We need an enclosed air-powered clamp with a swinging arm, for car body welding fixtures and robot handling tools. Line builders keep asking for one narrow enough to stand close beside its neighbours. It should clamp with 185 N m at 5 bar, and hold 800 N m with the air gone and a fork arm on both shaft ends. The arm opens 135 degrees and carries 3 kg at 100 mm from the shaft, in any position, on 2 to 8 bar. A swing should take about 1.5 seconds. Keep it under 400 mm long, 150 mm front to back with the plug in any position, and 3.5 kg. Apart from shaft and side mounting faces, nothing may be wider than 60 mm.

Customers' arms and brackets are fixed. Arms fit 19 mm squares on a shaft 87 mm long, with M6 cross holes 68 mm apart. Front and rear mounts are four M8 on 30 x 32 mm, with two 8 mm dowels midway. The side faces are 63 mm apart, each with two M10 and two 10 mm dowels on the opposite corners of 50 x 40 mm. Air is G1/4; the plug is M12, four pins, A-coded, 24 V. The cell needs one signal for closed and locked, and one for open. Spatter and weld fields are normal. Fitters must be able to change the electronics without opening the clamp, and free a locked arm without air, using a 6 mm pin punch.

We'd make 2,000 a year. It's a mid-priced production tool: cost matters, but a stopped line costs more. We have our own mills, lathes, grinders and assembly benches, and regular suppliers for castings, forgings, extrusions, mouldings, sheet metal, welding, springs, gears, heat treatment, plating and electronics.

---

**What the clamp has to survive**

The arm brings two load cases: 185 N m while closing at 5 bar, and 800 N m locked without air. Moving the arm is light work: 3 kg × 9.81 × 0.1 m = 2.9 N m. The 60 mm width is the hardest limit.

**Making and keeping the force**

1. **A toggle that passes dead centre.** A piston on a plain 60 mm lever needs 185 / 0.06 = 3.1 kN, or 6,200 mm² at 5 bar, and lets go when the air fails. A 28 mm crank and a 36 mm link need less than half that area. Locked, the link lies 2 degrees past dead centre, 1.26 mm of stroke, so the load itself keeps it shut.
   - Eight degrees before dead centre, 1,450 N gives 1,450 / sin 8° × 0.0278 m = 290 N m without friction. I expect about 185 N m with it; this must be tested.
   - The lever is shortest fully open, 9.8 mm. Even 2 bar gives over 5 N m there, before friction, against the 2.9 needed.

2. **A flat oval cylinder.** The area is 2,897 mm²: 1,450 N at 5 bar and 2,320 N at 8 bar. A round bore of that area is 61 mm, or 71 mm over 5 mm walls, which is too wide. Two 43 mm bores would fit, but double the pistons, rods and seals. One 40 x 81 mm oval in a 5 mm wall is 50 mm wide, and its piston cannot turn. The price is bending: at 8 bar the flats bear about 70 MPa.

3. **Rollers take the link's thrust.** At 185 N m the link pushes the clevis sideways with 185 / 0.028 = 6.6 kN. The rod bush is 146 mm away, so a 14 mm rod would see over 3,500 MPa in bending. Greased sliding blocks at a friction of 0.1 would eat 660 N of the 1,450 N push. Two 22 mm needle rollers on the clevis pin carry 3.3 kN each, on hardened tracks over the whole stroke. The wear strip takes thrust; two return strips take pull.

4. **An overload path.** At 800 N m the link carries 28.6 kN, which would put 14.3 kN on roller bearings rated at 12 kN static. The clevis's back therefore lies 0.07 mm below the roller treads. I estimate that from 400 N m the pin springs enough for the back to land on the wear strip and share the load. Tolerances spread that point from 220 to 600 N m.

5. **Crank and shaft in one piece.** A keyed crank would need room in a 46 mm head. This one is forged in 16MnCr5, with 25 mm journals. The squares' corners are turned to 24 mm, so the bushes slide over them. A fork arm puts 400 N m on each square, about 280 MPa nominal shear at its root, so the steel is case-hardened.
   - At 800 N m, with the arm's force at 100 mm, each journal carries √(28.6² + 8²) / 2 = 14.8 kN. The widest needle bearing that fits the head is rated at 32 kN static, a factor of 2.2 where 3 is usual; reaching 3 would take 35 mm journals and a deeper head. The shaft therefore turns in plain steel bushes lined with PTFE, which bear 250 MPa at rest: 70 kN on 25 x 11.2 mm, a factor of 4.7.
   - The price is friction. At 0.1 the bushes take 6.6 kN × 0.0125 m × 0.1 = 8 N m while clamping, out of the 105 N m between 290 and 185, and about 1 N m fully open at 2 bar. Their wear is to be tested.

6. **Stops in the head.** The clevis stops on the release bush, and the piston stays 1 mm clear of its cover. Rod and cylinder lengths therefore cannot spoil the lock. The crank lands on a stop block ground in 0.01 mm steps from 7.8 to 8.2 mm, chosen to take up each clamp's play.

**Getting it open again**

7. **Hand release.** A punch drives a sunk plunger 14.5 mm against the link and takes it back to 25 degrees before dead centre. The plunger's head then lands on the bush's steel floor.

8. **Cushion.** A swing in 1.5 s needs an average of 54 mm/s; I plan for 70 mm/s, or 1.16 s. Over the last 7.4 mm of opening a spigot fills a seal, and the remaining air leaves through a 1 mm orifice. The piston then stops on the cap, which fixes the 135 degrees.

**Two signals beside a welding gun**

9. **A cartridge in the rear face.** Switches on the cylinder would lie in the spatter. Two weld-field-immune inductive switches sit inside the head and watch a steel flag behind the clevis. Each trips 1 mm before its end of stroke, so closed shows only past dead centre. The board is potted in its housing and lifts out after three screws. It slides 0.5 mm each way for setting. A four-wire lead runs to the swivelling M12 plug, and no wire crosses a driven joint.

**How the pieces are made at 2,000 a year**

- **Shells:** 6061-T6, milled from plate. Seats, slots and mounting faces need milling anyway. Splitting the head at the seam opens every pocket to a straight cutter.
- **Crank shaft:** drop forged, turned, milled, case-hardened and ground.
- **Link, tracks and flag:** cut from plate and ground flat. The link is case-hardened 16MnCr5, the tracks are O1 tool steel, and the flag is C45.
- **Clevis and plunger:** 42CrMo4, milled and turned.
- **Rollers and stop block:** 100Cr6 turned, and O1 milled; both hardened and ground.
- **Release bush, rod and spigot:** turned in stainless 303, chromed C45 and 7075-T6.
- **Covers:** A380 die castings, cored from both sides to even the walls; fits, ports and threads are milled.
- **Tube and piston:** the tube is a 6063-T6 extrusion, sawn and hard anodised; the piston is milled from 6061-T6 bar.
- **Tie rods:** C45, threaded and zinc plated.
- **Cartridge:** moulded PBT-GF30 housing, FR4 board and laser-cut sponge gasket.
- **Bought:** needle bearings, PTFE-lined shaft bushes, thrust washers, bearing rollers as pins, bronze rod bush, seals, guide band, screws, nuts, dowels, switches, lenses and connector.

**Order of assembly**

1. Fit shaft seal, shaft bush and return strip to each shell.
2. Lay the right shell seam up. Add wear strip, stop block, dowels, thrust washer, roller and release unit.
3. Pin the link to crank and clevis, grease them and lay them in. Add the second washer and roller.
4. Slide in the flag, screw the rod through it into the clevis, and close with the left shell.
5. Add front cover, piston and tube, then the tie rods. These square up the oval parts before the cushion spigot locks the piston.
6. Fit the cap and nuts. Insert the cartridge, set the closed signal and tighten.

Eight bar pushes the rod bush towards the head with about 130 N, so a collar in the shells stands 0.5 mm in front of its flange.

**Check against the brief**

- **185 N m at 5 bar:** to be tested; it depends on friction. My estimate has no margin, so each joint's friction must be added up before release.
- **800 N m without air:** to be tested. Each shaft bush carries 14.8 kN of its 70 kN static rating, a factor of 4.7. The crank's 4.4 mm cheeks and the notches at the squares' roots have still to be worked out. An arm on one square may hold only half.
- **135 degrees:** met at nominal sizes, to a tenth of a degree. Each 0.1 mm of stroke shifts it by 0.6 degrees, and it cannot be adjusted, because the cap is closed. The stroke's tolerances are not summed yet, and the buyer must be asked what spread is allowed.
- **3 kg at 100 mm, 2 to 8 bar:** fully open at 2 bar, 5.4 N m less 1 N m in the bushes leaves 4.4 against 2.9, but friction in pins and seals must still be taken off; unlocking at 2 bar is to be tested.
- **Swing time:** to be tested with the cell's flow controls.
- **Length:** met, 356.5 mm of 400.
- **Front to back:** met, 122 mm of 150, or 134 mm at most as the plug swings up.
- **Width:** met, 53.5 mm of 60, including the earth screw.
- **Mass:** the pieces add up to an estimated 3.14 kg, under the 3.5 kg limit but over my own budget of 2.75 kg. To be weighed.
- **Arm, mounts, air and plug:** met as drawn: 19 mm squares on an 87 mm shaft, M6 holes 68 mm apart; front and rear, four M8 on 30 x 32 mm with two 8 mm dowels; sides 63 mm apart, M10 and 10 mm dowels on 50 x 40 mm; G1/4 ports; four-pin M12 plug. The connector's order must name A-coding. A cordset thicker than 15 mm fouls the cylinder flange unless the plug is swung up.
- **Signals:** the closed signal has only 0.26 mm between tripping and dead centre, so every clamp must be set. The shaft's play in its bushes can take about 0.05 mm of that. The switches' drift with heat must fit in the rest; get the maker's figure. Weld fields and spatter are to be tested.
- **Changing the electronics:** met with front or side mounting; a rear bracket must come off first.
- **Hand release:** the punch fits the 7 mm mouth; the blow needed is to be tested.
- **Cost:** not costed; this needs suppliers' quotes and our machining times.

design.py (build123d, millimetres) builds the pieces and their assembly, and ends with product, the parts list, where each made piece names the folder of its shop programs. Its other words: bodies: what moves as one, the first standing still; joins: how the copies of a body hold; joints: a tree, each at 0 in the pose drawn; after: joints that move first; holds_by: the pair that keeps a setting, or hand, or load; flexible: thin and springy; stops: copies that meet at the end of a range; loops: pins that close a linkage; couples: gears, screws, belts and cables; cables: drawn only; order: each copy with the way it comes from, and how far; show: about six seconds of the product at work; stands: false if it is held, hung or bolted down; mounted: what a wall, door or bench holds; in_place: wound, tied or threaded where it sits; yearly: how many are made in a year; spec: the ratings, loads, sizes and flows of such a product; aside: pushed off its place meanwhile; drives: what moves each axis; tools: tool points with their payload; tolerances: datums, sizes and fits that matter, by piece. Part 1 of 2:

FILE: design.py
"""Enclosed pneumatic toggle clamp with a flat oval cylinder, closed and locked, without its arm.

x runs along the shaft, y from the head to the cylinder, z from the front face to the rear face.
"""

import functools
import math

from build123d import *


# Threads: major diameter, pitch, tap drill. G1/4 is the pipe thread of ISO 228.
M3, M4, M6, M8, M10, G14 = (3, 0.5, 2.5), (4, 0.7, 3.3), (6, 1, 5), (8, 1.25, 6.8), (10, 1.5, 8.5), (13.157, 1.337, 11.8)
LEAD_IN = 0.4  # chamfer at the mouths of holes
REAM_STOCK, REAM_ROOM = 0.2, 0.6  # a reamed hole is drilled smaller and deeper
PIN_GRIP, DOWEL_GRIP, BUSH_GRIP = 0.02, 0.02, 0.04  # interference of the crank pin and roller bearings, the dowels, and the shaft bearings and rod bush

# Toggle. Locked, it lies 1.26 of stroke past dead centre, with the clevis on the release bush and the crank pressed on its stop.
SHAFT_Y, SHAFT_Z, ROD_Z = 54, 25, 61
CRANK, LINK, OVER_CENTRE, OPENING, STROKE = 28, ROD_Z - SHAFT_Z, 2, 135, 81.2
PIN_D, EYE_R, FORK_W, FORK_GAP, LINK_T, PIN_PLAY = 12, 10.5, 16.8, 8, 7.8, 0.03
CRANK_PIN_L, CLEVIS_PIN_L, GREASE_D, LINK_RELIEF = 17, 36, 2, 0.3
LINK_EYES = (-PIN_PLAY / 2, LINK + PIN_PLAY / 2)  # the pins bear on the inner sides of the eyes
CRANK_PIN_Z = ROD_Z - LINK * math.cos(math.radians(OVER_CENTRE))
CRANK_LEAN = math.degrees(math.asin((CRANK_PIN_Z - SHAFT_Z) / CRANK))
CRANK_PIN_Y = SHAFT_Y - CRANK * math.cos(math.radians(CRANK_LEAN))
CLEVIS_PIN_Y = CRANK_PIN_Y - LINK * math.sin(math.radians(OVER_CENTRE))

# Shaft
SHAFT_L, SQUARE, SQUARE_CORNER_D, SQUARE_FROM, END_CHAMFER = 87, 19, 24, 23.5, 0.7
ARM_HOLE_X, ARM_HOLE_MOUTH = 34, 7
ARM_THREAD, ARM_DRILL, SQUARE_ROOT_R, ARM_REACH = 7, 9.5, 0.5, 100
JOURNAL_D, JOURNAL_PLAY, JOURNAL_LEAD, HUB_D = 25, 0.03, 0.9, 30
BEARING_D, BEARING_W, BEARING_SINK = 28, 12, 0.1  # plain bushes: needles of this width would be too weak at 800 N m
WASHER_D, WASHER_T = 35, 0.5  # DIN 988
SHAFT_CORD, GLAND_D, GLAND_W, EXIT_D = 1, 26.6, 1.3, 25.3

# Shells, outside
HALF_W, HEAD_H, FRONT_R, REAR_R, EDGE = 23, 92, 14, 23, 0.7
REAR_Z, SHOULDER_Y, SHOULDER_RUN = 107, 62, 8
FRONT_Z, CHIN_Y, CHIN_RUN = 13, 67, 7
PAD_X, PAD_Y, WAIST_HALF = 31.5, 84, 39
WAIST_Y, PAD_END, FLANGE_Y, SHELL_L = 129, 153, 165, 179
SEAT_Z = ROD_Z + WAIST_HALF
RELIEF_L, RELIEF_H, RELIEF_NECK, RELIEF_DEPTH, RELIEF_R = 64, 73, (24, 34), 8.5, 5.5

# Mounting faces: M8 on 30 x 32 with 8 H7 dowel holes, M10 and 10 H7 on 50 x 40
MOUNT_X, MOUNT_Y, MOUNT_PITCH, MOUNT_THREAD, MOUNT_DRILL = 15, 99, 32, 12, 16
MOUNT_DOWEL_D, SIDE_DOWEL_D, MOUNT_DOWEL_DEPTH = 8, 10, 10
SIDE_Y, SIDE_PITCH_Y, SIDE_PITCH_Z = (PAD_Y + PAD_END) / 2, 40, 50
SIDE_THREADS = [(SIDE_Y + k * SIDE_PITCH_Y / 2, ROD_Z + k * SIDE_PITCH_Z / 2) for k in (-1, 1)]
SIDE_DOWELS = [(SIDE_Y + k * SIDE_PITCH_Y / 2, ROD_Z - k * SIDE_PITCH_Z / 2) for k in (-1, 1)]

# Rollers and their tracks: the wear strip takes the toggle's thrust and the return strips its pull, both over the whole stroke
ROLLER_D, ROLLER_PLAY, ROLLER_GAP = 22, 0.1, 0.15
ROLLER_BORE, ROLLER_W, ROLLER_NEEDLE_D, ROLLER_NEEDLES = 16, 10, 1.5, 28  # HN 1210
STRIP_Y, RETURN_Y, STRIP_END, STRIP_T, STRIP_LEG, STRIP_PLAY, SLOT_PLAY = 10, 15.5, 122, 4.8, 7, 0.05, 0.06
STRIP_BRIDGE, STRIP_WIDE, STRIP_BEVEL = 25, 45, 0.8
STRIP_Z, RETURN_Z = ROD_Z + ROLLER_D / 2, ROD_Z - ROLLER_D / 2 - ROLLER_PLAY - STRIP_T
ROLLER_X = FORK_W / 2 + ROLLER_GAP

# Closed stop: blocks are ground in steps of 0.01, up to STOP_RANGE higher or lower, and each clamp gets the one that takes up its play and leaves this preload.
STOP_W, STOP_L, STOP_H, STOP_R, STOP_RANGE, STOP_PRELOAD, STOP_END_PLAY = 30, 12, 8, 2.5, 0.2, 0.01, 0.15
STOP_LEAD, STOP_LEAD_ANGLE = 1, 30
STOP_Z = CRANK_PIN_Z - EYE_R + STOP_PRELOAD - STOP_H / 2

# Pilot of the front cover, and rod bush. The air pushes seal and bush towards the head, where a collar in the shells keeps them in.
PILOT_D, PILOT_L, PILOT_PLAY, ROD_CLEAR, ROD_LIP, ROD_GLAND = 28, 5, 0.05, 14.5, 2, 4.5
GUIDE_D, GUIDE_L, GUIDE_FLANGE_D, GUIDE_FLANGE_T = 20, 10, 26, 3  # ISO 2795
COLLAR_D, COLLAR_T, COLLAR_GAP = 22, 2.5, 0.5
PILOT_SEAT = PILOT_L + GUIDE_FLANGE_T + COLLAR_GAP

# Shells, inside
CAVITY_X, CAVITY_Y, CAVITY_Z, CRANK_ROOM_R, HUB_ROOM_R, POCKET_R = 9, 13.2, 27, 12.5, 20, 5.5
CHANNEL_X, CHANNEL_END, CAVITY_TOP = ROLLER_X + ROLLER_W + ROLLER_GAP, 117.5, STRIP_Z + STRIP_T
TONGUE_AT = (18, 51.8)  # the corner of the channel that holds the return strip's front end down
LOFT_Y, LOFT_Z, KEEL_X, KEEL_Y, KEEL_Z = 66, 90, 7.5, (66, 124), 17
BAY_Y, BAY_Z = 126, (25, 96)  # the room in the waist
# Pockets between the tracks and the mounting holes: y from, to, z from, to
HOLLOW_X, HOLLOWS = 17.5, [(BAY_Y, FLANGE_Y, BAY_Z[0], 77), (CHANNEL_END - 12, FLANGE_Y, 53, 69)]
BAY_X, BAYS = 20.5, [(BAY_Y, SHELL_L - PILOT_SEAT - COLLAR_T, 45, 77), (PAD_END - 1, FLANGE_Y, *BAY_Z)]
NICHE_R, NICHES = 3.5, [(LOFT_Y + 2, 130, 80, 88), (107, BAY_Y + 12, 33, 42), (CAVITY_Y + 5, 32, 19, 40)]
BEARING_X = CAVITY_X + BEARING_SINK
SHELL_SCREWS = [(10.5, 10.5), (41, 84), *(((FLANGE_Y + SHELL_L) / 2, ROD_Z + k * 23) for k in (-1, 1))]
SCREW_L, SCREW_SEAT_X, SCREW_CLEAR, SCREW_HEAD_ROOM, SCREW_THREAD, SCREW_DRILL = 30, 16.5, 6.6, 10.5, 15.5, 18.5
DOWELS, DOWEL_D, DOWEL_L, DOWEL_DEPTH = [(26, 84), ((FLANGE_Y + SHELL_L) / 2, 28)], 6, 16, 8.5

# Clevis and flag. From about 400 N m the pin and rollers spring so far that the clevis's back lands on the wear strip's bridge and relieves them.
CLEVIS_NOSE, CLEVIS_BACK, CLEVIS_L, CLEVIS_SLOT, CLEVIS_TAIL_H = 11, ROLLER_D / 2 - 0.07, 46.5, 12, 15
CLEVIS_THREAD, CLEVIS_DRILL, CLEVIS_GRIP = 16, 30, 0.03
FLAG_W, FLAG_TAB_W, FLAG_T, FLAG_TOP, FLAG_HOLE, FLAG_KEY, FLAG_PLAY = 14, 10, 4.8, 15, 10.2, 1, 0.35
FLAG_Y = CLEVIS_PIN_Y + CLEVIS_L

# Manual release: a 6 mm pin punch drives the sunk plunger against the link, until its head lands on the floor of the steel bush
BUSH_D, BUSH_CHAMFER, BUSH_MOUTH = 12, 0.7, 7
BUSH_OUT, BUSH_FLANGE_D, BUSH_FLANGE_Y, BUSH_FLANGE_W, BUSH_NOSE_D, BUSH_STEM_HOLE, BUSH_PLAY = 9.5, 17, 4, 4.4, 14, 4.7, 0.06
PLUNGER_HEAD, PLUNGER_SINK, PLUNGER_STEM_D, PLUNGER_PLAY, RELEASE, RELEASE_PLAY = 3.5, 0.5, 4.5, 0.08, 14.5, 0.4
PLUNGER_CORD, PLUNGER_GROOVE_D, PLUNGER_GROOVE_W = 1, 5.35, 1.4
CLIP_BORE, CLIP_D, CLIP_T, CLIP_GROOVE_W, CLIP_ROOM_D, CLIP_END = 3.2, 7, 0.6, 0.65, 7.5, 1.2  # DIN 6799
BUSH_END, PLUNGER_Y, PLUNGER_END = CLEVIS_PIN_Y - CLEVIS_NOSE, PLUNGER_SINK - BUSH_OUT, CLEVIS_PIN_Y - EYE_R - 0.02
BUSH_FLOOR, PLUNGER_SEAL_Y, CLIP_Y = PLUNGER_Y + PLUNGER_HEAD + RELEASE, PLUNGER_Y + PLUNGER_HEAD / 2, PLUNGER_END - CLIP_END - CLIP_T
RELEASED = RELEASE + 2  # the piston's way: the link leans against the plunger as it goes, and ends 25 degrees before dead centre

# Cylinder covers: z = 0 is the face that the tube stands on
COVER_W, COVER_H, COVER_R, TIE_X, TIE_Z = 50, 95, 4, 19, 42.5
COVER_T, FLOOR_T, WELL_FLOOR, OUTER_DRAFT, INNER_DRAFT = 25, 2.5, -1.8, 1, 2
RIM_X, RIM_Z, RIB_W, BOSS_D, BOSS_OUT, CORNER_X, CORNER_Z, CORNER_R = 21.5, 45, 4.4, 33, 2, 13, 26, 5
NUT_BOSS_R, RIB_SINK, CAST_R, FLOOR_R, BOSS_EDGE, WELL_R, WELL_DRAFT = 6.5, 1.5, 2, 1, 0.8, 13, 20
EJECTOR_X, EJECTOR_Z, EJECTOR_D, EJECTOR_SINK = 17.2, 30.5, 5.5, 0.4
DUCT_R, DUCT_SHOULDER = 11.5, 13.5
PORT_Z, PORT_FACE_D, PORT_SINK, PORT_THREAD, PORT_DRILL, PASSAGE_D = 10, 19, 0.8, 12, 15, 11.2
CHAMBER_D, CHAMBER_MOUTH, CHAMBER_END, TIE_CLEAR = 21, 22, 23, 6.6
CUSHION_D, CUSHION_L, CUSHION_SEAL_D, CUSHION_SEAL_Z, CUSHION_SLOT, LIP_SEAL_W = 20, 18, 26, -4, 3, 4
ORIFICE_Y, ORIFICE_D, MOUTH_END, DISH_R, DISH_FLOOR, DISH_DRAFT = 24, 1, 9, 16, -0.5, 5
SKIM_R, SKIM_HUB_D, SKIM_DEPTH = 16.8, 28, 1.5
PAD_CORE, DUCT_CORE, PORT_CORE = (19.5, 33.5, 5, 15.5), (8.8, 30.5, 4, 7), (11.5, 40.7, 4, 10)  # cored holes in the thick places: x, y, diameter, end
EARTH_Y, EARTH_FACE_D, EARTH_SINK = -34.5, 10, 0.5
EARTH_Z, EARTH_THREAD, EARTH_DRILL = 19.5, 6.5, 8.5
GUIDE_Z = COVER_T + PILOT_L + GUIDE_FLANGE_T - GUIDE_L
ROD_SEAL_Z = GUIDE_Z - ROD_GLAND

# Tube, piston and rod: a flat oval of 40 x 81. At 8 bar the tube's flats bear 70 MPa and bulge 0.2, which the seals follow.
BORE_R, BORE_FLAT, TUBE_WALL, TUBE_LEAD, TUBE_LEAD_ANGLE = 20, 41, 5, 2.5, 20
SPIGOT_L, SPIGOT_PLAY, TUBE_CORD, TUBE_GROOVE = 6, 0.15, 2, (2.2, 2.6, 18.5)  # groove: from, width, root radius
PISTON_T, PISTON_PLAY, PISTON_DISH, PISTON_DISH_R, PISTON_GAP = 16, 0.4, 4, 15, 1  # locked, it stays clear of the front cover
PISTON_LIP, PISTON_GROOVE, BAND_GROOVE, BAND_T = 0.4, (2, 5.4, 17), (9.4, 4.2, 18.45), 1.5
ROD_D, ROD_PLAY, ROD_NOSE, ROD_LAND, ROD_TAIL, ROD_RELIEF_D, ROD_RELIEF_W = 14, 0.06, 18.5, FLAG_T - 0.1, 21, 7.8, 2.5
ROD_LEAD, ROD_GROOVE_AT, ROD_RELIEF_AT, CUSHION_NOSE = 1.5, 2, 6.5, (4, 1.5)
ROD_CORD, ROD_GROOVE_D, ROD_GROOVE_W, ROD_FLATS, ROD_FLATS_AT, ROD_FLATS_L = 1.5, 7.6, 2, 12, 2, 7
TUBE_Y, TUBE_L = SHELL_L + COVER_T, 2 * SPIGOT_L + PISTON_GAP + PISTON_T + STROKE
PISTON_Y, CAP_Y, ROD_Y = TUBE_Y + SPIGOT_L + PISTON_GAP, TUBE_Y + TUBE_L, FLAG_Y + FLAG_T
PISTON_WEB = PISTON_T - 2 * PISTON_DISH
ROD_L = PISTON_Y + PISTON_DISH - ROD_Y
TIE_L, TIE_IN, TIE_NUT_THREAD, TIE_CHAMFER = 180, 12, 15, 0.8
TIES = [(i * TIE_X, k * TIE_Z) for i in (-1, 1) for k in (-1, 1)]

# Sensor cartridge: the board is potted in the housing's well, and both lift out of a slot in the rear face as one.
# The housing's origin lies on the seat, in the middle of its box along y.
BOX_Y, BOX_L, BOX_HALF, BOX_H, BOX_LEFT = (WAIST_Y + PAD_END) / 2, 23, 26, 21, -7.5
BOX_WALL, BOX_R, BOX_DRAFT, FOOT_T, BOX_NOTCH = 1.8, 3, 1, 2.5, (12, 2)
TAIL_ENDS, TAIL_HALF, TAIL_H, TAIL_R, TAIL_PLAY, GUIDE_RIB, GLUE_GAP = (64, 164.5), 7.8, 6.5, 2, 0.2, 1.4, 0.1
WELL_HALF, WELL_WALL, WELL_CORNER, SKIRT_DRAFT, LEDGE, SETTING = 4.1, 1.6, 0.8, 0.5, 2.1, 0.5  # it slides by SETTING each way
GASKET_T, GASKET_BED = 1.5, 1
SKIRT_HALF, SKIRT_ENDS = WELL_HALF + WELL_WALL, (TAIL_ENDS[0] + LEDGE + TAIL_PLAY, TAIL_ENDS[1] - LEDGE - TAIL_PLAY)
SLOT_X, SLOT_Y = SKIRT_HALF + TAIL_PLAY, (SKIRT_ENDS[0] - TAIL_PLAY - SETTING, SKIRT_ENDS[1] + TAIL_PLAY + SETTING)
EAR_AT, EAR_W = (12.5, 70 - BOX_Y), 8
BOX_SCREWS, BOX_SCREW_L, BOX_CLEAR, SMALL_THREAD, SMALL_DRILL = [(-18, -6.5), (18, 7), EAR_AT], 8, 3.4, 6.5, 8.5
LENS_D, LENS_T, LENS_Z = 5, 0.8, 15
LENS_STEM_D, LENS_STEM_L, TOP_LENSES = 3, 3, [(0.7, -1), (0.7, 6)]
ELBOW_W, ELBOW_H, NECK_D, NECK_L, ELBOW_Y, ELBOW_Z = 15, 12, 8, 3.5, 4, 16
STUB_D, STUB_L, STUB_BORE, KNURLS = 6, 3.2, 3.6, 18
PLUG_L, PLUG_ROOT = 11, 1.5  # M12 x 1 plug of IEC 61076-2-101
LENS_SEAT_D, LENS_FACE_Y = LENS_D + 0.2, -BOX_L / 2 + LENS_T / 2 + LENS_Z * math.tan(math.radians(BOX_DRAFT))
NECK_SEAT_D, NECK_X = NECK_D + 0.4, BOX_LEFT + 0.6

# Sensor board: its x runs from the back of its tongue towards the head, its y towards the rear face.
# A switch trips as the flag's edge passes its middle, TRIP before the end of the stroke: closed just past dead centre, open at 130 degrees.
BOARD_X, BOARD_Y, BOARD_Z, BOARD_T = 3.8, 150, 77.5, 1.6
BOARD_H, TONGUE_L, TONGUE_H = SEAT_Z + TAIL_H - BOX_WALL - BOARD_Z, 16, 38.5
SWITCH_L, SWITCH_H, SWITCH_T, SWITCH_GAP, TRIP = 8, 8, 6, 0.9, 1
SWITCH_Z = ROD_Z + FLAG_TOP + SWITCH_GAP
SWITCHES = [(BOARD_Y - y, SWITCH_Z + SWITCH_H / 2 - BOARD_Z) for y in (FLAG_Y + TRIP, FLAG_Y + FLAG_T + STROKE - TRIP)]
DIODE_AT, DIODE_SIZE = (TONGUE_L - 2, 12.8), (1.8, 2.8, 2.5)
SOCKET_AT, SOCKET_SIZE, LEAD_PLUG_SIZE, WIRE_D = (11.5, 23), (6, 4.3, 2.9), (5, 5, 1.9), 0.7  # JST SH

ON_FLOOR = (Align.CENTER, Align.CENTER, Align.MIN)


def outline(*corners):
    """A flat figure through corners (u, v), or (u, v, radius) where it is rounded."""
    with BuildSketch() as figure:
        Polygon(*[corner[:2] for corner in corners], align=None)
        for u, v, *radius in corners:
            if any(radius):
                fillet(figure.vertices().sort_by_distance((u, v, 0))[0], radius[0])
    return figure.sketch


def window(u0, u1, v0, v1, radius=0):
    """A rectangle between its edges."""
    with BuildSketch() as figure:
        with Locations(((u0 + u1) / 2, (v0 + v1) / 2)):
            RectangleRounded(u1 - u0, v1 - v0, radius) if radius else Rectangle(u1 - u0, v1 - v0)
    return figure.sketch


def oval(radius):
    """The flat oval of the cylinder, with this radius at its ends."""
    with BuildSketch() as figure:
        SlotCenterToCenter(BORE_FLAT, 2 * radius, rotation=90)
    return figure.sketch


def turned(*points):
    """A round body about Z from its half section (radius, z)."""
    with BuildPart() as body:
        with BuildSketch(Plane.XZ):
            Polygon(*points, align=None)
        revolve(axis=Axis.Z)
    return body.part


def bore(at, outward, *steps, mouth=LEAD_IN):
    """Cuts a stepped hole (diameter, depth), with a chamfered mouth, into the part being built."""
    points, top = [(0, 0), (steps[0][0] / 2 + mouth, 0)], mouth
    for d, depth in steps:
        points += [(d / 2, -top), (d / 2, -depth)]
        top = depth
    add(Plane(at, z_dir=outward).location * turned(*dict.fromkeys(points), (0, -top)), mode=Mode.SUBTRACT)


def tapped(at, outward, thread, length, drilled):
    bore(at, outward, (thread[0], length), (thread[2], drilled))


def reamed(at, outward, d, depth):
    bore(at, outward, (d, depth), (d - REAM_STOCK, depth + REAM_ROOM))


def shell_outline():
    """Side view of the head, up to the cylinder flange."""
    return outline((0, 0, FRONT_R), (CHIN_Y, 0, 14), (CHIN_Y + CHIN_RUN, FRONT_Z, 7), (FLANGE_Y, FRONT_Z), (FLANGE_Y, REAR_Z),
                   (SHOULDER_Y, REAR_Z, 2), (SHOULDER_Y - SHOULDER_RUN, HEAD_H, 7), (0, HEAD_H, REAR_R))


def strip_slot(y, z):
    """The slot of a track that begins at y, from z upward."""
    with BuildSketch() as figure:
        with Locations(((y + STRIP_END) / 2, z + (STRIP_T + SLOT_PLAY) / 2)):
            SlotCenterToCenter(STRIP_END - y, STRIP_T + SLOT_PLAY)
    return figure.sketch


def windows(edges, radius):
    with BuildSketch() as figure:
        add([window(*each, radius) for each in edges])
    return figure.sketch


def shell_pockets():
    """The pockets in the seam face: name, outline in the side view, depth. Tracks, stop and bush lie on the walls that carry them."""
    with BuildSketch() as cavity:
        add(windows([(CAVITY_Y, FLANGE_Y, CAVITY_Z, CAVITY_TOP), (LOFT_Y, FLANGE_Y, CAVITY_Z, LOFT_Z), (BAY_Y, FLANGE_Y, *BAY_Z)], POCKET_R))
        add(window(CAVITY_Y, SHAFT_Y, SHAFT_Z - CRANK_ROOM_R, ROD_Z, CRANK_ROOM_R))
        with Locations((SHAFT_Y, SHAFT_Z)):
            Circle(HUB_ROOM_R)
    with BuildSketch() as stop_pocket:
        with Locations((CRANK_PIN_Y, STOP_Z + (STOP_RANGE + SLOT_PLAY) / 2)):
            RectangleRounded(STOP_L + SLOT_PLAY, STOP_H + STOP_RANGE + SLOT_PLAY, STOP_R)
    with BuildSketch() as bush_groove:
        with Locations((BUSH_FLANGE_Y + BUSH_FLANGE_W / 2, ROD_Z)):
            SlotCenterToCenter(BUSH_FLANGE_D, BUSH_FLANGE_W, rotation=90)
    return {"cavity": (cavity.sketch, CAVITY_X),
            "roller channel": (windows([(CAVITY_Y, SHAFT_Y, TONGUE_AT[1], CAVITY_TOP), (TONGUE_AT[0], CHANNEL_END, RETURN_Z, CAVITY_TOP)], POCKET_R), CHANNEL_X),
            "hollow": (windows(HOLLOWS, POCKET_R), HOLLOW_X),
            "bay": (windows(BAYS, POCKET_R), BAY_X),
            "niches": (windows(NICHES, NICHE_R), HOLLOW_X),
            "keel": (window(*KEEL_Y, KEEL_Z, ROD_Z, POCKET_R), KEEL_X),
            "sensor slot": (window(*SLOT_Y, ROD_Z, REAR_Z + 10), SLOT_X),
            "wear strip's slot": (strip_slot(STRIP_Y, STRIP_Z - SLOT_PLAY), CHANNEL_X),
            "return strip's slot": (strip_slot(RETURN_Y, RETURN_Z), CHANNEL_X),
            "stop block pocket": (stop_pocket.sketch, STOP_W / 2 + STOP_END_PLAY),
            "bush groove": (bush_groove.sketch, BUSH_FLANGE_D / 2 + 0.5)}


def tail_outline(room=0, end_room=0):
    """The tail of the sensor housing, which closes the slot, seen from above; with room, its bed in the rear face."""
    return window(-TAIL_HALF - room, TAIL_HALF + room, TAIL_ENDS[0] - BOX_Y - end_room, TAIL_ENDS[1] - BOX_Y + end_room, TAIL_R + room)


def ear_outline(room=0, end_room=0):
    """The ear that holds the tail's end down."""
    x, y = EAR_AT
    return window(0, x + EAR_W / 2 + room, y - EAR_W / 2 - end_room, y + EAR_W / 2 + end_room, BOX_R + room)


def pad_relief():
    """The cross that is milled out of a side pad, between its four holes."""
    with BuildSketch() as figure:
        with Locations((SIDE_Y, ROD_Z)):
            Rectangle(RELIEF_L, RELIEF_NECK[1])
            Rectangle(RELIEF_NECK[0], RELIEF_H)
        fillet(figure.vertices(), RELIEF_R)
    return figure.sketch


def flange_outline():
    """Half of the cylinder flange, seen along the cylinder."""
    low, high = ROD_Z - COVER_H / 2, ROD_Z + COVER_H / 2
    return outline((0, low), (COVER_W / 2, low, COVER_R), (COVER_W / 2, high, COVER_R), (0, high))


def shell(side):
    """One half of the head: side 1 is the right one, with the threads and the pressed dowels; -1 the left one."""
    with BuildPart() as part:
        with BuildSketch(Plane.YZ):
            add(shell_outline())
        extrude(amount=HALF_W)
        chamfer([e for e in part.faces().sort_by(Axis.X)[-1].edges() if e.center().Y < FLANGE_Y - 1], EDGE)
        with BuildSketch(Plane.YZ):
            add([window(WAIST_Y, FLANGE_Y, 0, ROD_Z - WAIST_HALF), window(WAIST_Y, FLANGE_Y, SEAT_Z, REAR_Z + 1)])
        extrude(amount=HALF_W, mode=Mode.SUBTRACT)
        with BuildSketch(Plane.YZ):
            add(window(PAD_Y, PAD_END, ROD_Z - WAIST_HALF, SEAT_Z))
        extrude(amount=PAD_X)
        with BuildSketch(Plane.XZ.offset(-SHELL_L)):
            add(flange_outline())
        extrude(amount=SHELL_L - FLANGE_Y)
        with BuildSketch(Plane.YZ.offset(PAD_X)):
            add(pad_relief())
        extrude(amount=-RELIEF_DEPTH, mode=Mode.SUBTRACT)

        for figure, depth in shell_pockets().values():
            with BuildSketch(Plane.YZ):
                add(figure)
            extrude(amount=depth, mode=Mode.SUBTRACT)
        bore((CAVITY_X, SHAFT_Y, SHAFT_Z), (-1, 0, 0), (BEARING_D - BUSH_GRIP, BEARING_SINK + BEARING_W),
             (GLAND_D, BEARING_SINK + BEARING_W + GLAND_W), (EXIT_D, HALF_W))
        bore((0, 0, ROD_Z), (0, -1, 0), (BUSH_D, BUSH_FLANGE_Y + 1), (BUSH_NOSE_D, CAVITY_Y + 1), mouth=0)
        bore((0, SHELL_L, ROD_Z), (0, 1, 0), (PILOT_D, PILOT_SEAT), (COLLAR_D, SHELL_L - FLANGE_Y))
        for y, z in DOWELS:
            reamed((0, y, z), (-1, 0, 0), DOWEL_D - side * DOWEL_GRIP, DOWEL_DEPTH)
        for y, z in SHELL_SCREWS:
            if side > 0:
                tapped((0, y, z), (-1, 0, 0), M6, SCREW_THREAD, SCREW_DRILL)
            else:
                bore((COVER_W / 2, y, z), (1, 0, 0), (SCREW_HEAD_ROOM, COVER_W / 2 - SCREW_SEAT_X), (SCREW_CLEAR, COVER_W / 2), mouth=0)
        with BuildSketch(Plane.XY.offset(REAR_Z)):
            with Locations((0, BOX_Y)):
                add(tail_outline(TAIL_PLAY, SETTING))
        extrude(amount=SEAT_Z - GASKET_BED - REAR_Z, mode=Mode.SUBTRACT)
        if side > 0:
            with BuildSketch(Plane.XY.offset(REAR_Z)):
                with Locations((0, BOX_Y)):
                    add(ear_outline(TAIL_PLAY, SETTING))
            extrude(amount=SEAT_Z - REAR_Z, mode=Mode.SUBTRACT)

        for z, outward in ((FRONT_Z, (0, 0, -1)), (REAR_Z, (0, 0, 1))):
            for k in (-1, 1):
                tapped((MOUNT_X, MOUNT_Y + k * MOUNT_PITCH / 2, z), outward, M8, MOUNT_THREAD, MOUNT_DRILL)
            reamed((MOUNT_X, MOUNT_Y, z), outward, MOUNT_DOWEL_D, MOUNT_DOWEL_DEPTH)
        for y, z in SIDE_THREADS:
            tapped((PAD_X, y, z), (1, 0, 0), M10, MOUNT_THREAD, MOUNT_DRILL)
        for y, z in SIDE_DOWELS:
            reamed((PAD_X, y, z), (1, 0, 0), SIDE_DOWEL_D, MOUNT_DOWEL_DEPTH)
        for k in (-1, 1):
            bore((TIE_X, SHELL_L, ROD_Z + k * TIE_Z), (0, 1, 0), (M6[0], SHELL_L - FLANGE_Y))
        for x, y in BOX_SCREWS:
            if side * x > 0:
                tapped((abs(x), BOX_Y + y, SEAT_Z), (0, 0, 1), M3, SMALL_THREAD, SMALL_DRILL)
        if side < 0:
            mirror(about=Plane.YZ, mode=Mode.REPLACE)
    return part.part


def make_right_shell():
    return shell(1)


def make_left_shell():
    return shell(-1)


def crank_outline():
    """The crank seen along the shaft; it points to -y. Its flanks are flat over the stop, and widen from there to the hub."""
    hub, knee = HUB_D / 2, CRANK - STOP_L / 2
    angle = math.atan2(EYE_R, knee) + math.acos(hub / math.hypot(knee, EYE_R))
    half = [(-CRANK, EYE_R), (-knee, EYE_R, 12), (-hub * math.cos(angle), hub * math.sin(angle))]
    with BuildSketch() as figure:
        Circle(hub)
        with Locations((-CRANK, 0)):
            Circle(EYE_R)
        add(outline(*[(u, -v, *r) for u, v, *r in half], *half[::-1]))
    return figure.sketch


def make_crank_shaft():
    journal, corner, end = (JOURNAL_D - JOURNAL_PLAY) / 2, SQUARE_CORNER_D / 2, SHAFT_L / 2
    with BuildPart() as part:
        with BuildSketch(Plane.XY):
            Polygon((0, 0), (end, 0), (end, corner), (SQUARE_FROM, corner), (SQUARE_FROM - JOURNAL_LEAD, journal), (0, journal), align=None)
        revolve(axis=Axis.X)
        for angle in (0, 90, 180, 270):
            with BuildSketch(Plane.XY.rotated((angle, 0, 0))):
                add(window(SQUARE_FROM, SHAFT_L, SQUARE / 2, HUB_D, SQUARE_ROOT_R))
            extrude(amount=HUB_D, both=True, mode=Mode.SUBTRACT)
        chamfer(part.faces().sort_by(Axis.X)[-1].edges(), END_CHAMFER)
        with BuildSketch(Plane.YZ):
            add(crank_outline())
        extrude(amount=FORK_W / 2)
        with BuildSketch(Plane.YZ):
            Circle(CRANK + 2 * EYE_R)
            Circle(HUB_D / 2, mode=Mode.SUBTRACT)
        extrude(amount=FORK_GAP / 2, mode=Mode.SUBTRACT)
        bore((FORK_W / 2, -CRANK, 0), (1, 0, 0), (PIN_D - PIN_GRIP, FORK_W / 2))
        bore((ARM_HOLE_X, -SQUARE / 2, 0), (0, -1, 0), (M6[0], ARM_THREAD), (M6[2], ARM_DRILL), mouth=(ARM_HOLE_MOUTH - M6[0]) / 2)
        mirror(about=Plane.YZ)
    return part.part


def link_outline():
    """Its first end stays clear of the stop that the crank lands on."""
    with BuildSketch() as figure:
        with Locations(((LINK + LINK_RELIEF) / 2, 0)):
            SlotCenterToCenter(LINK - LINK_RELIEF, 2 * EYE_R)
    return figure.sketch


def make_link():
    """Each eye has a grease hole on its unloaded side."""
    with BuildPart() as part:
        extrude(link_outline(), LINK_T)
        chamfer(part.edges().group_by(Axis.Z)[0] + part.edges().group_by(Axis.Z)[-1], LEAD_IN)
        for x, way in zip(LINK_EYES, (-1, 1)):
            bore((x, 0, LINK_T), (0, 0, 1), (PIN_D + PIN_PLAY, LINK_T))
            bore((x, 0, 0), (0, 0, -1), (PIN_D + PIN_PLAY, LINK_T))
            bore((x + way * (EYE_R + 1), 0, LINK_T / 2), (way, 0, 0), (GREASE_D, EYE_R), mouth=0)
    return part.part


def clevis_outline():
    """Side view of the clevis, about its pin."""
    tail, end = CLEVIS_TAIL_H / 2, CLEVIS_L + FLAG_KEY

    def half(high):
        return [(-CLEVIS_NOSE, high, 6), (CLEVIS_SLOT, high, 7), (CLEVIS_SLOT + 8, tail, 7), (end, tail, 0)]

    return outline(*[(u, -v, r) for u, v, r in half(EYE_R)], *half(CLEVIS_BACK)[::-1])


def make_clevis():
    with BuildPart() as part:
        with BuildSketch(Plane.YZ):
            add(clevis_outline())
        extrude(amount=FORK_W / 2, both=True)
        with BuildSketch(Plane.XY):
            add(window(-FORK_GAP / 2, FORK_GAP / 2, -2 * EYE_R, CLEVIS_SLOT))
            add(window(-(FLAG_W + FLAG_PLAY) / 2, (FLAG_W + FLAG_PLAY) / 2, CLEVIS_L, CLEVIS_L + FLAG_KEY))
        extrude(amount=EYE_R + 1, both=True, mode=Mode.SUBTRACT)
        for k in (-1, 1):
            bore((k * FORK_W / 2, 0, 0), (k, 0, 0), (PIN_D - CLEVIS_GRIP, FORK_W / 2))
        tapped((0, CLEVIS_L, 0), (0, 1, 0), M10, CLEVIS_THREAD, CLEVIS_DRILL)
    return part.part


def ring(inner, outer, length, edge=LEAD_IN):
    """A sleeve on z = 0 with all four edges chamfered."""
    with BuildPart() as part:
        with BuildSketch():
            Circle(outer / 2)
            Circle(inner / 2, mode=Mode.SUBTRACT)
        extrude(amount=length)
        if edge:
            chamfer(part.edges().filter_by(GeomType.CIRCLE), edge)
    return part.part


def make_guide_roller():
    return ring(ROLLER_BORE - PIN_GRIP, ROLLER_D, ROLLER_W)


def wear_outline(stock=0):
    """One track for both rollers: two legs along y, and a bridge across the seam. Where the toggle locks, the legs have the rollers' whole width."""
    outer, inner, length = CHANNEL_X - STRIP_PLAY + stock, CHANNEL_X - STRIP_PLAY - STRIP_LEG, STRIP_END - STRIP_Y
    half = [(outer, 0, 1 + 1.5 * stock), (outer, length, 1 + 1.5 * stock), (inner, length, 1), (inner, STRIP_WIDE + 8, 5), (ROLLER_X, STRIP_WIDE, 5), (ROLLER_X, STRIP_BRIDGE, 3)]
    return outline(*half, *[(-x, y, r) for x, y, r in half[::-1]])


def return_outline(stock=0):
    return window(-STRIP_LEG / 2 - stock, STRIP_LEG / 2 + stock, 0, STRIP_END - RETURN_Y, 1 + 1.5 * stock)


def strip(plan):
    """The long outer edges are bevelled, to find their slots."""
    size = plan.bounding_box().size
    with BuildPart() as part:
        Box(size.X, 3 * size.Y, STRIP_T, align=ON_FLOOR)
        chamfer(part.edges().filter_by(Axis.Y), STRIP_BEVEL)
        extrude(plan, STRIP_T, dir=(0, 0, 1), mode=Mode.INTERSECT)
    return part.part


def make_wear_strip():
    return strip(wear_outline())


def make_return_strip():
    return strip(return_outline())


def make_stop_block():
    """Its long edges are bevelled clear of the pocket's round corners, so that every grade lies on its ground face."""
    with BuildPart() as part:
        with BuildSketch() as figure:
            Rectangle(STOP_L, STOP_H)
            chamfer(figure.vertices(), STOP_R)
        extrude(amount=STOP_W / 2, both=True)
        for end in (0, -1):
            face = part.faces().sort_by(Axis.Z)[end]
            chamfer(face.edges(), STOP_LEAD * math.tan(math.radians(STOP_LEAD_ANGLE)), STOP_LEAD, reference=face)
    return part.part


def make_release_bush():
    """Its flange lies deep in the head's wall, and its nose is the clevis's stop."""
    seat, nose, flange = (BUSH_D - BUSH_PLAY) / 2, (BUSH_NOSE_D - BUSH_PLAY) / 2, BUSH_FLANGE_D / 2
    start, end = BUSH_FLANGE_Y, BUSH_FLANGE_Y + BUSH_FLANGE_W - 2 * BUSH_PLAY
    with BuildPart() as part:
        add(turned((0, -BUSH_OUT), (seat - BUSH_CHAMFER, -BUSH_OUT), (seat, BUSH_CHAMFER - BUSH_OUT), (seat, start), (flange - LEAD_IN, start), (flange, start + LEAD_IN),
                   (flange, end - LEAD_IN), (flange - LEAD_IN, end), (nose, end), (nose, BUSH_END - LEAD_IN), (nose - LEAD_IN, BUSH_END), (0, BUSH_END)))
        bore((0, 0, -BUSH_OUT), (0, 0, -1), (BUSH_MOUTH, BUSH_OUT + BUSH_FLOOR), (BUSH_STEM_HOLE, BUSH_OUT + BUSH_END), mouth=BUSH_CHAMFER)
        bore((0, 0, BUSH_END), (0, 0, 1), (CLIP_ROOM_D, BUSH_END - CLIP_Y + RELEASE_PLAY), mouth=0)
    return part.part


def make_release_plunger():
    r = (BUSH_MOUTH - PLUNGER_PLAY) / 2
    with BuildPart() as part:
        with Locations((0, 0, PLUNGER_Y)):
            Cylinder(r, PLUNGER_HEAD, align=ON_FLOOR)
            Cylinder(PLUNGER_STEM_D / 2, PLUNGER_END - PLUNGER_Y, align=ON_FLOOR)
        chamfer(part.edges().group_by(Axis.Z)[0] + part.edges().group_by(Axis.Z)[-1], LEAD_IN)
        with BuildSketch(Plane.XZ):
            add(window(PLUNGER_GROOVE_D / 2, r + 1, PLUNGER_SEAL_Y - PLUNGER_GROOVE_W / 2, PLUNGER_SEAL_Y + PLUNGER_GROOVE_W / 2))
            add(window(CLIP_BORE / 2, r, CLIP_Y + CLIP_T - CLIP_GROOVE_W, CLIP_Y + CLIP_T))
        revolve(axis=Axis.Z, mode=Mode.SUBTRACT)
    return part.part


def flag_outline():
    """The flag seen along the rod: wide where the clevis keys it, narrow under the switches."""
    low = CLEVIS_TAIL_H / 2
    half = [(FLAG_W / 2, -low, 1), (FLAG_W / 2, low - 2, 3), (FLAG_TAB_W / 2, low + 2, 3), (FLAG_TAB_W / 2, FLAG_TOP, 1)]
    return outline(*half, *[(-x, y, r) for x, y, r in half[::-1]])


def make_sensor_flag():
    """Its two ground faces are the edges that trip the switches."""
    with BuildPart() as part:
        extrude(flag_outline(), FLAG_T, dir=(0, 0, 1))
        bore((0, 0, FLAG_T), (0, 0, 1), (FLAG_HOLE, FLAG_T), mouth=0)
    return part.part


def make_piston_rod():
    """z = 0 is the shoulder on the flag, which is centred by the land before it."""
    r, m, end = (ROD_D - ROD_PLAY) / 2, M10[0] / 2, ROD_L + ROD_TAIL
    with BuildPart() as part:
        add(turned((0, -ROD_NOSE), (m - 1, -ROD_NOSE), (m, 1 - ROD_NOSE), (m, 0), (r - LEAD_IN, 0), (r, LEAD_IN), (r, ROD_L - ROD_LEAD),
                   (r - LEAD_IN, ROD_L), (m - ROD_PLAY / 2, ROD_L), (m - ROD_PLAY / 2, ROD_L + PISTON_WEB), (m, ROD_L + PISTON_WEB), (m, end - 1), (m - 1, end), (0, end)))
        with BuildSketch(Plane.XZ):
            add(window(ROD_RELIEF_D / 2, r, -ROD_LAND - ROD_RELIEF_W, -ROD_LAND))
            add(window(ROD_GROOVE_D / 2, r, ROD_L + ROD_GROOVE_AT, ROD_L + ROD_GROOVE_AT + ROD_GROOVE_W))
            add(window(ROD_RELIEF_D / 2, r, ROD_L + ROD_RELIEF_AT, ROD_L + ROD_RELIEF_AT + ROD_RELIEF_W))
        revolve(axis=Axis.Z, mode=Mode.SUBTRACT)
        with Locations(*[(k * (ROD_FLATS + ROD_D) / 2, 0, ROD_FLATS_AT) for k in (-1, 1)]):
            Box(ROD_D, ROD_D, ROD_FLATS_L, align=ON_FLOOR, mode=Mode.SUBTRACT)
    return part.part


def oval_groove(start, width, root):
    """Cuts a groove all round an oval, from z = start upward."""
    with BuildSketch(Plane.XY.offset(start)) as band:
        add(oval(BORE_R + 1))
        add(oval(root), mode=Mode.SUBTRACT)
    extrude(band.sketch, width, mode=Mode.SUBTRACT)


def make_piston():
    with BuildPart() as part:
        extrude(oval(BORE_R - PISTON_PLAY), PISTON_T)
        chamfer(part.edges().group_by(Axis.Z)[0] + part.edges().group_by(Axis.Z)[-1], LEAD_IN)
        oval_groove(*PISTON_GROOVE)
        oval_groove(*BAND_GROOVE)
        with BuildSketch(Plane.XY, Plane.XY.offset(PISTON_T - PISTON_DISH)):
            add(oval(PISTON_DISH_R))
        extrude(amount=PISTON_DISH, mode=Mode.SUBTRACT)
        bore((0, 0, PISTON_DISH), (0, 0, -1), (M10[0], PISTON_WEB))
    return part.part


def make_cushion_spigot():
    r = CUSHION_D / 2
    with BuildPart() as part:
        add(turned((0, 0), (r - LEAD_IN, 0), (r, LEAD_IN), (r, CUSHION_L - CUSHION_NOSE[0]), (r - CUSHION_NOSE[1], CUSHION_L), (0, CUSHION_L)))
        bore((0, 0, 0), (0, 0, -1), (M10[0], CUSHION_L))
        with Locations((0, 0, CUSHION_L - CUSHION_SLOT)):
            Box(CUSHION_D, CUSHION_SLOT, CUSHION_SLOT, align=ON_FLOOR, mode=Mode.SUBTRACT)
    return part.part


def make_cylinder_tube():
    with BuildPart() as part:
        with BuildSketch():
            add(oval(BORE_R + TUBE_WALL))
            add(oval(BORE_R), mode=Mode.SUBTRACT)
        extrude(amount=TUBE_L)
        with BuildSketch(Plane.XY, Plane((0, 0, TUBE_L), x_dir=(1, 0, 0), z_dir=(0, 0, -1))):
            add(oval(BORE_R + TUBE_LEAD * math.tan(math.radians(TUBE_LEAD_ANGLE))))
        extrude(amount=2 * TUBE_LEAD, taper=TUBE_LEAD_ANGLE, mode=Mode.SUBTRACT)
    return part.part


def make_tie_rod():
    with BuildPart() as part:
        Cylinder(M6[0] / 2, TIE_L, align=ON_FLOOR)
        chamfer(part.edges().filter_by(GeomType.CIRCLE), TIE_CHAMFER)
    return part.part


@functools.cache
def cover_pockets():
    """The room between the rim, the boss, the ribs and the port duct of a cylinder cover."""
    slope = math.tan(math.radians(INNER_DRAFT))
    with BuildSketch(Plane.XY.offset(COVER_T)) as deep:
        Rectangle(2 * RIM_X, 2 * RIM_Z)
        with GridLocations(2 * (CORNER_X + 20), 2 * (CORNER_Z + 20), 2, 2):
            RectangleRounded(40, 40, CORNER_R, mode=Mode.SUBTRACT)
        Circle(BOSS_D / 2, mode=Mode.SUBTRACT)
        Rectangle(COVER_W, RIB_W, mode=Mode.SUBTRACT)
        add(window(-RIB_W / 2, RIB_W / 2, -COVER_H, 0), mode=Mode.SUBTRACT)
        fillet([v for v in deep.vertices() if not (CORNER_X - 0.1 < abs(v.X) < RIM_X - 1 and CORNER_Z - 0.1 < abs(v.Y) < RIM_Z - 1)], CAST_R)
    with BuildPart() as wells:
        for face in deep.sketch.faces():
            if face.center().Y < 0:
                extrude(face, WELL_FLOOR - COVER_T, taper=INNER_DRAFT)
        with BuildSketch(Plane.XY.offset(FLOOR_T + 2 * FLOOR_R)):
            add(oval(WELL_R + 2 * FLOOR_R * math.tan(math.radians(WELL_DRAFT))))
        extrude(amount=WELL_FLOOR - FLOOR_T - 3 * FLOOR_R, taper=WELL_DRAFT, mode=Mode.INTERSECT)
        fillet(wells.edges().group_by(Axis.Z)[0], FLOOR_R)
    with BuildPart() as room:
        for face in deep.sketch.faces():
            extrude(face, FLOOR_T - COVER_T, taper=INNER_DRAFT)
        with BuildSketch(Plane.XY.offset(COVER_T)):
            Rectangle(2 * RIM_X, 2 * RIM_Z - 4 * CAST_R)
            with Locations(*TIES):
                Circle(NUT_BOSS_R, mode=Mode.SUBTRACT)
            add(window(-CORNER_X, CORNER_X, -RIM_Z, RIM_Z, CAST_R))
            with Locations(*[(x + math.copysign(2, x), y) for x, y in TIES]):
                Rectangle(2 * (TIE_X + 2 - CORNER_X), NUT_BOSS_R, mode=Mode.SUBTRACT)
            Circle(BOSS_D / 2, mode=Mode.SUBTRACT)
        extrude(amount=-RIB_SINK, taper=2 * INNER_DRAFT)
        with BuildSketch(Plane.XY.offset(COVER_T - RIB_SINK)):
            with GridLocations(2 * EJECTOR_X, 2 * EJECTOR_Z, 2, 2):
                Circle(EJECTOR_D / 2)
        extrude(amount=-EJECTOR_SINK)
        with BuildSketch(Plane.XZ):
            with Locations((0, PORT_Z)):
                Circle(DUCT_R)
            foot = DUCT_R + 0.02 + (PORT_Z - WELL_FLOOR) * slope
            Polygon((-foot, WELL_FLOOR), (foot, WELL_FLOOR), (DUCT_R - 0.02, PORT_Z + 1), (0.02 - DUCT_R, PORT_Z + 1), align=None)
        extrude(amount=-COVER_H / 2, mode=Mode.SUBTRACT)
        with BuildSketch(Plane.XY.offset(DUCT_SHOULDER)):
            add(window(-CORNER_X - 1, CORNER_X + 1, CORNER_Z + 1, COVER_H))
        extrude(amount=-DUCT_SHOULDER, taper=-INNER_DRAFT, mode=Mode.SUBTRACT)
        fillet(room.edges().group_by(Axis.Z)[0], FLOOR_R)
        add(wells.part)
    return room.part


def rounded_core(figure, start, end, draft):
    """A tapered core that rises from a flat figure, rounded at its end."""
    with BuildPart() as core:
        with BuildSketch(Plane.XY.offset(start)):
            add(figure)
        extrude(amount=end - start, taper=draft)
        fillet(core.edges().group_by(Axis.Z)[-1], FLOOR_R)
    return core.part


def cover_corings(past=0):
    """What thins a cover from the tube's side: a shallow relief, a dish under the port duct, and holes in the thick places."""
    wider = past * math.tan(math.radians(DISH_DRAFT))
    with BuildSketch() as skim:
        add(oval(SKIM_R + wider))
        Circle(SKIM_HUB_D / 2 - wider, mode=Mode.SUBTRACT)
    with BuildSketch() as dish:
        add(oval(DISH_R))
        add(window(-COVER_W, COVER_W, -COVER_H, CUSHION_SEAL_D / 2), mode=Mode.SUBTRACT)
        Circle(BOSS_D / 2, mode=Mode.SUBTRACT)
        fillet([v for v in dish.vertices() if v.Y < BOSS_D / 2], CAST_R)
    with BuildPart() as room:
        add(rounded_core(skim.sketch, -SPIGOT_L - past, SKIM_DEPTH - SPIGOT_L, DISH_DRAFT))
        add(rounded_core(dish.sketch, -SPIGOT_L, DISH_FLOOR, DISH_DRAFT))
        for (x, y, d, end), start, ends in ((PAD_CORE, -1, (-1, 1)), (DUCT_CORE, DISH_FLOOR - 1, (1,)), (PORT_CORE, -1, (1,))):
            with BuildSketch() as holes:
                with Locations(*[(i * x, k * y) for i in (-1, 1) for k in ends]):
                    Circle(d / 2)
            add(rounded_core(holes.sketch, start, end, INNER_DRAFT))
    return room.part


def port_passage(past=0):
    """The cored passage from the port to the middle of a cover."""
    length, slope = COVER_H / 2 + past, math.tan(math.radians(OUTER_DRAFT))
    return Plane((0, 0, PORT_Z), z_dir=(0, 1, 0)).location * turned((0, 0), (PASSAGE_D / 2 - COVER_H / 2 * slope, 0), (PASSAGE_D / 2 + past * slope, length), (0, length))


def chamber(end):
    """The cored room in the boss of a cover, from the piston's side up to z = end."""
    with BuildSketch() as mouth:
        Circle(CHAMBER_D / 2)
    return rounded_core(mouth.sketch, -SPIGOT_L, end, INNER_DRAFT)


def cover_block():
    with BuildPart() as part:
        with BuildSketch():
            RectangleRounded(COVER_W, COVER_H, COVER_R)
        extrude(amount=COVER_T, taper=OUTER_DRAFT)
    return part.part


def cap_boss():
    top = BOSS_D / 2 - BOSS_OUT * math.tan(math.radians(INNER_DRAFT))
    with BuildPart() as part:
        with Locations((0, 0, COVER_T)):
            Cone(BOSS_D / 2, top, BOSS_OUT, align=ON_FLOOR)
        fillet(part.edges().sort_by(Axis.Z)[-1], BOSS_EDGE)
    return part.part


def cover(chamber_end):
    """What both cylinder covers share: the casting, the oval spigot, the G1/4 port and the tie rod holes."""
    with BuildPart() as part:
        add(cover_block())
        extrude(oval(BORE_R - SPIGOT_PLAY), -SPIGOT_L)
        chamfer(part.faces().sort_by(Axis.Z)[0].edges(), LEAD_IN)
        start, width, root = TUBE_GROOVE
        oval_groove(-start - width, width, root)
        add([cover_pockets(), cover_corings(), port_passage(), chamber(chamber_end)], mode=Mode.SUBTRACT)
        bore((0, COVER_H / 2, PORT_Z), (0, 1, 0), (PORT_FACE_D, PORT_SINK), mouth=0)
        tapped((0, COVER_H / 2 - PORT_SINK, PORT_Z), (0, 1, 0), G14, PORT_THREAD, PORT_DRILL)
        for x, y in TIES:
            bore((x, y, 0), (0, 0, -1), (TIE_CLEAR, COVER_T))
    return part.part


def make_rear_cap():
    with BuildPart() as part:
        add([cover(CHAMBER_END), cap_boss()])
        bore((0, 0, -SPIGOT_L), (0, 0, -1), (CHAMBER_MOUTH, SPIGOT_L + MOUTH_END))
        with Locations((0, 0, CUSHION_SEAL_Z)):
            Cylinder(CUSHION_SEAL_D / 2, LIP_SEAL_W, align=ON_FLOOR, mode=Mode.SUBTRACT)
        bore((0, ORIFICE_Y, DISH_FLOOR), (0, 0, -1), (ORIFICE_D, PORT_Z - DISH_FLOOR), mouth=0)
        bore((-COVER_W / 2, EARTH_Y, EARTH_Z), (-1, 0, 0), (EARTH_FACE_D, EARTH_SINK), mouth=0)
        tapped((EARTH_SINK - COVER_W / 2, EARTH_Y, EARTH_Z), (-1, 0, 0), M4, EARTH_THREAD, EARTH_DRILL)
    return part.part


def make_front_cover():
    top = COVER_T + PILOT_L
    with BuildPart() as part:
        add(cover(ROD_SEAL_Z - ROD_LIP))
        with Locations((0, 0, COVER_T)):
            Cylinder((PILOT_D - PILOT_PLAY) / 2, PILOT_L, align=ON_FLOOR)
        chamfer(part.edges().sort_by(Axis.Z)[-1], LEAD_IN)
        bore((0, 0, top), (0, 0, 1), (GUIDE_D, top - ROD_SEAL_Z), (ROD_CLEAR, top - ROD_SEAL_Z + ROD_LIP))
    return part.part


def box_outline(wall=0, left=BOX_LEFT, r=BOX_R):
    """The sensor box seen from above, or a room in it."""
    right, end, x, y = BOX_HALF - wall, BOX_L / 2 - wall, BOX_NOTCH[0] - wall, BOX_NOTCH[1] - wall
    return outline((left, -end, r), (right, -end, r), (right, y, r), (x, y, BOX_R + wall), (x, end, r), (left, end, r))

def skirt_outline(wall=0):
    """The skirt that hangs into the slot, seen from above, or the well in it."""
    return window(wall - SKIRT_HALF, SKIRT_HALF - wall, SKIRT_ENDS[0] - BOX_Y + wall, SKIRT_ENDS[1] - BOX_Y - wall, WELL_CORNER + WELL_WALL - wall)


def box_body():
    with BuildPart() as part:
        extrude(box_outline(), BOX_H, taper=BOX_DRAFT)
        fillet(part.faces().sort_by(Axis.Z)[-1].edges(), 0.8)
        with BuildSketch():
            RectangleRounded(2 * BOX_HALF, BOX_L, BOX_R)
        extrude(amount=FOOT_T, taper=BOX_DRAFT)
        extrude(tail_outline(), TAIL_H, taper=BOX_DRAFT)
        extrude(ear_outline(), FOOT_T, taper=BOX_DRAFT)
        extrude(skirt_outline(), SWITCH_Z - SEAT_Z, taper=SKIRT_DRAFT)
    return part.part


def box_well():
    """The board's room: it runs up through the skirt into the tail, where a rib guides the board's edge, and on into the box."""
    end, rib = BOX_L / 2 - BOX_WALL, BOARD_X - BOARD_T - GLUE_GAP - (TAIL_H - BOX_WALL) * math.tan(math.radians(SKIRT_DRAFT))
    with BuildPart() as part:
        extrude(skirt_outline(WELL_WALL), SWITCH_Z - SEAT_Z, taper=-SKIRT_DRAFT)
        with BuildSketch():
            add(skirt_outline(WELL_WALL))
            add(window(rib - GUIDE_RIB, rib, TAIL_ENDS[0] - BOX_Y, -end - 2), mode=Mode.SUBTRACT)
        extrude(amount=TAIL_H - BOX_WALL, taper=SKIRT_DRAFT)
        extrude(window(-WELL_HALF, WELL_HALF, -end, end, WELL_CORNER), BOX_H - BOX_WALL, taper=SKIRT_DRAFT)
    return part.part


def box_room():
    """The well, and beside it the cored end of the box."""
    with BuildPart() as part:
        extrude(box_outline(BOX_WALL, TAIL_HALF, 1), BOX_H - BOX_WALL, taper=BOX_DRAFT)
        fillet(part.faces().sort_by(Axis.Z)[-1].edges(), BOX_WALL / 3)
        add(box_well())
    return part.part


def make_sensor_housing():
    with BuildPart() as part:
        add(box_body())
        add(box_room(), mode=Mode.SUBTRACT)
        with BuildSketch():
            with Locations(*BOX_SCREWS):
                SlotCenterToCenter(2 * SETTING, BOX_CLEAR, rotation=90)
        extrude(amount=FOOT_T, mode=Mode.SUBTRACT)
        for x, y in TOP_LENSES:
            bore((x, y, BOX_H), (0, 0, 1), (LENS_SEAT_D, LENS_T), (LENS_STEM_D, BOX_WALL), mouth=0)
        bore((0, LENS_FACE_Y - 1, LENS_Z), (0, -1, 0), (LENS_SEAT_D, 1), (LENS_STEM_D, 2 + BOX_WALL), mouth=0)
        bore((NECK_X - 1, ELBOW_Y, ELBOW_Z), (-1, 0, 0), (NECK_SEAT_D, 1), (STUB_D, 2 + STUB_L), mouth=0)
    return part.part


def gasket_outline():
    with BuildSketch() as figure:
        add(tail_outline())
        add(skirt_outline(), mode=Mode.SUBTRACT)
    return figure.sketch


def make_sensor_gasket():
    """At its free thickness; the housing squeezes it by a third."""
    with BuildPart() as part:
        extrude(gasket_outline(), GASKET_T)
    return part.part


def board_outline():
    front, back = SWITCHES[0][0] + SWITCH_L / 2, SWITCHES[1][0] - SWITCH_L / 2
    return outline((back, 0, 1), (front, 0, 1), (front, BOARD_H, 1), (TONGUE_L, BOARD_H, 1), (TONGUE_L, TONGUE_H, 1), (0, TONGUE_H, 1), (0, BOARD_H, 1), (back, BOARD_H, 1))


def make_sensor_board():
    with BuildPart() as part:
        extrude(board_outline(), BOARD_T)
    return part.part


# Bought parts

def screw(d, length, head, socket, socket_depth):
    """A socket screw on its bearing face; head is its half section."""
    with BuildPart() as part:
        add(turned((0, -length), (0.4 * d, -length), (d / 2, 0.1 * d - length), (d / 2, 0), *head, (0, head[-1][1])))
        with BuildSketch(Plane.XY.offset(head[-1][1])):
            RegularPolygon(socket / 2, 6, major_radius=False)
        extrude(amount=-socket_depth, mode=Mode.SUBTRACT)
    return part.part


def make_shell_screw():
    return screw(6, SCREW_L, [(5, 0), (5, 5.4), (4.5, 6)], 5, 3.3)


def make_housing_screw():
    return screw(3, BOX_SCREW_L, [(2.75, 0), (2.75, 2.7), (2.5, 3)], 2.5, 1.6)


def make_earth_screw():
    return screw(4, 6, [(3.8, 0), (3.8, 0.33), (3.45, 0.88), (2.6, 1.65), (1.55, 2.2)], 2.5, 1.3)


def make_earth_washer():
    return ring(4.3, 9, 0.8, edge=0)


def make_lock_nut():
    with BuildPart() as part:
        with BuildSketch():
            RegularPolygon(5, 6, major_radius=False)
        extrude(amount=7)
        add(turned((3, 0), (5, 0), (5.8, 0.62), (5.8, 4.58), (5, 5.2), (4.7, 5.2), (4.7, 6.3), (4, 7), (3.5, 7), (3.5, 6.5), (3, 6.5)), mode=Mode.INTERSECT)
    return part.part


def pin(d, length):
    with BuildPart() as part:
        Cylinder(d / 2, length, align=ON_FLOOR)
        chamfer(part.edges().filter_by(GeomType.CIRCLE), 0.6)
    return part.part


def make_dowel():
    return pin(DOWEL_D, DOWEL_L)


def make_crank_pin():
    return pin(PIN_D, CRANK_PIN_L)


def make_clevis_pin():
    return pin(PIN_D, CLEVIS_PIN_L)


def drawn_cup(shaft_d, outer, width, needle_d, needles):
    """A drawn cup full of needles, which its lips keep in."""
    inner, race, lip = shaft_d / 2, shaft_d / 2 + needle_d - 0.05, 0.9
    with BuildPart() as part:
        add(turned((inner + 0.3, 0), (outer / 2 - 0.6, 0), (outer / 2, 0.6), (outer / 2, width - 0.6), (outer / 2 - 0.6, width), (inner + 0.3, width),
                   (inner + 0.3, width - lip), (race, width - lip), (race, lip), (inner + 0.3, lip)))
        with BuildSketch(Plane.XY.offset(lip + 0.1)):
            with PolarLocations(inner + needle_d / 2, needles):
                Circle(needle_d / 2)
        extrude(amount=width - 2 * lip - 0.2)
    return part.part


def make_shaft_bush():
    return ring(JOURNAL_D, BEARING_D, BEARING_W)


def make_roller_bearing():
    return drawn_cup(PIN_D, ROLLER_BORE, ROLLER_W, ROLLER_NEEDLE_D, ROLLER_NEEDLES)


def make_thrust_washer():
    return ring(JOURNAL_D + 0.1, WASHER_D, WASHER_T, edge=0)


def make_plunger_clip():
    with BuildPart() as part:
        with BuildSketch():
            Circle(CLIP_D / 2)
            Circle(CLIP_BORE / 2, mode=Mode.SUBTRACT)
            Polygon((0, -1.25), (CLIP_D, -1.9), (CLIP_D, 1.9), (0, 1.25), align=None, mode=Mode.SUBTRACT)
        extrude(amount=CLIP_T)
    return part.part


def make_rod_bush():
    """z = 0 is the end that backs the rod seal; the flange stops on the cover's pilot, and can be levered off."""
    with BuildPart() as part:
        add(ring(ROD_D, GUIDE_D + BUSH_GRIP, GUIDE_L))
        with Locations((0, 0, GUIDE_L - GUIDE_FLANGE_T)):
            add(ring(ROD_D + 4 * LEAD_IN, GUIDE_FLANGE_D, GUIDE_FLANGE_T))
    return part.part


def o_ring(inner, cord):
    with BuildPart() as part:
        Torus((inner + cord) / 2, cord / 2)
    return part.part


def make_shaft_seal():
    return o_ring(JOURNAL_D, SHAFT_CORD)


def make_plunger_seal():
    return o_ring(BUSH_MOUTH - 2 * PLUNGER_CORD, PLUNGER_CORD)


def make_rod_o_ring():
    return o_ring(M10[0] - 2 * ROD_CORD, ROD_CORD)


def make_tube_seal():
    """A round cord stretched into an oval groove."""
    middle = TUBE_GROOVE[2] + TUBE_CORD / 2
    with BuildPart() as part:
        with BuildSketch(Plane.XZ):
            with Locations((middle, 0)):
                Circle(TUBE_CORD / 2)
        sweep(path=oval(middle).wire())
    return part.part
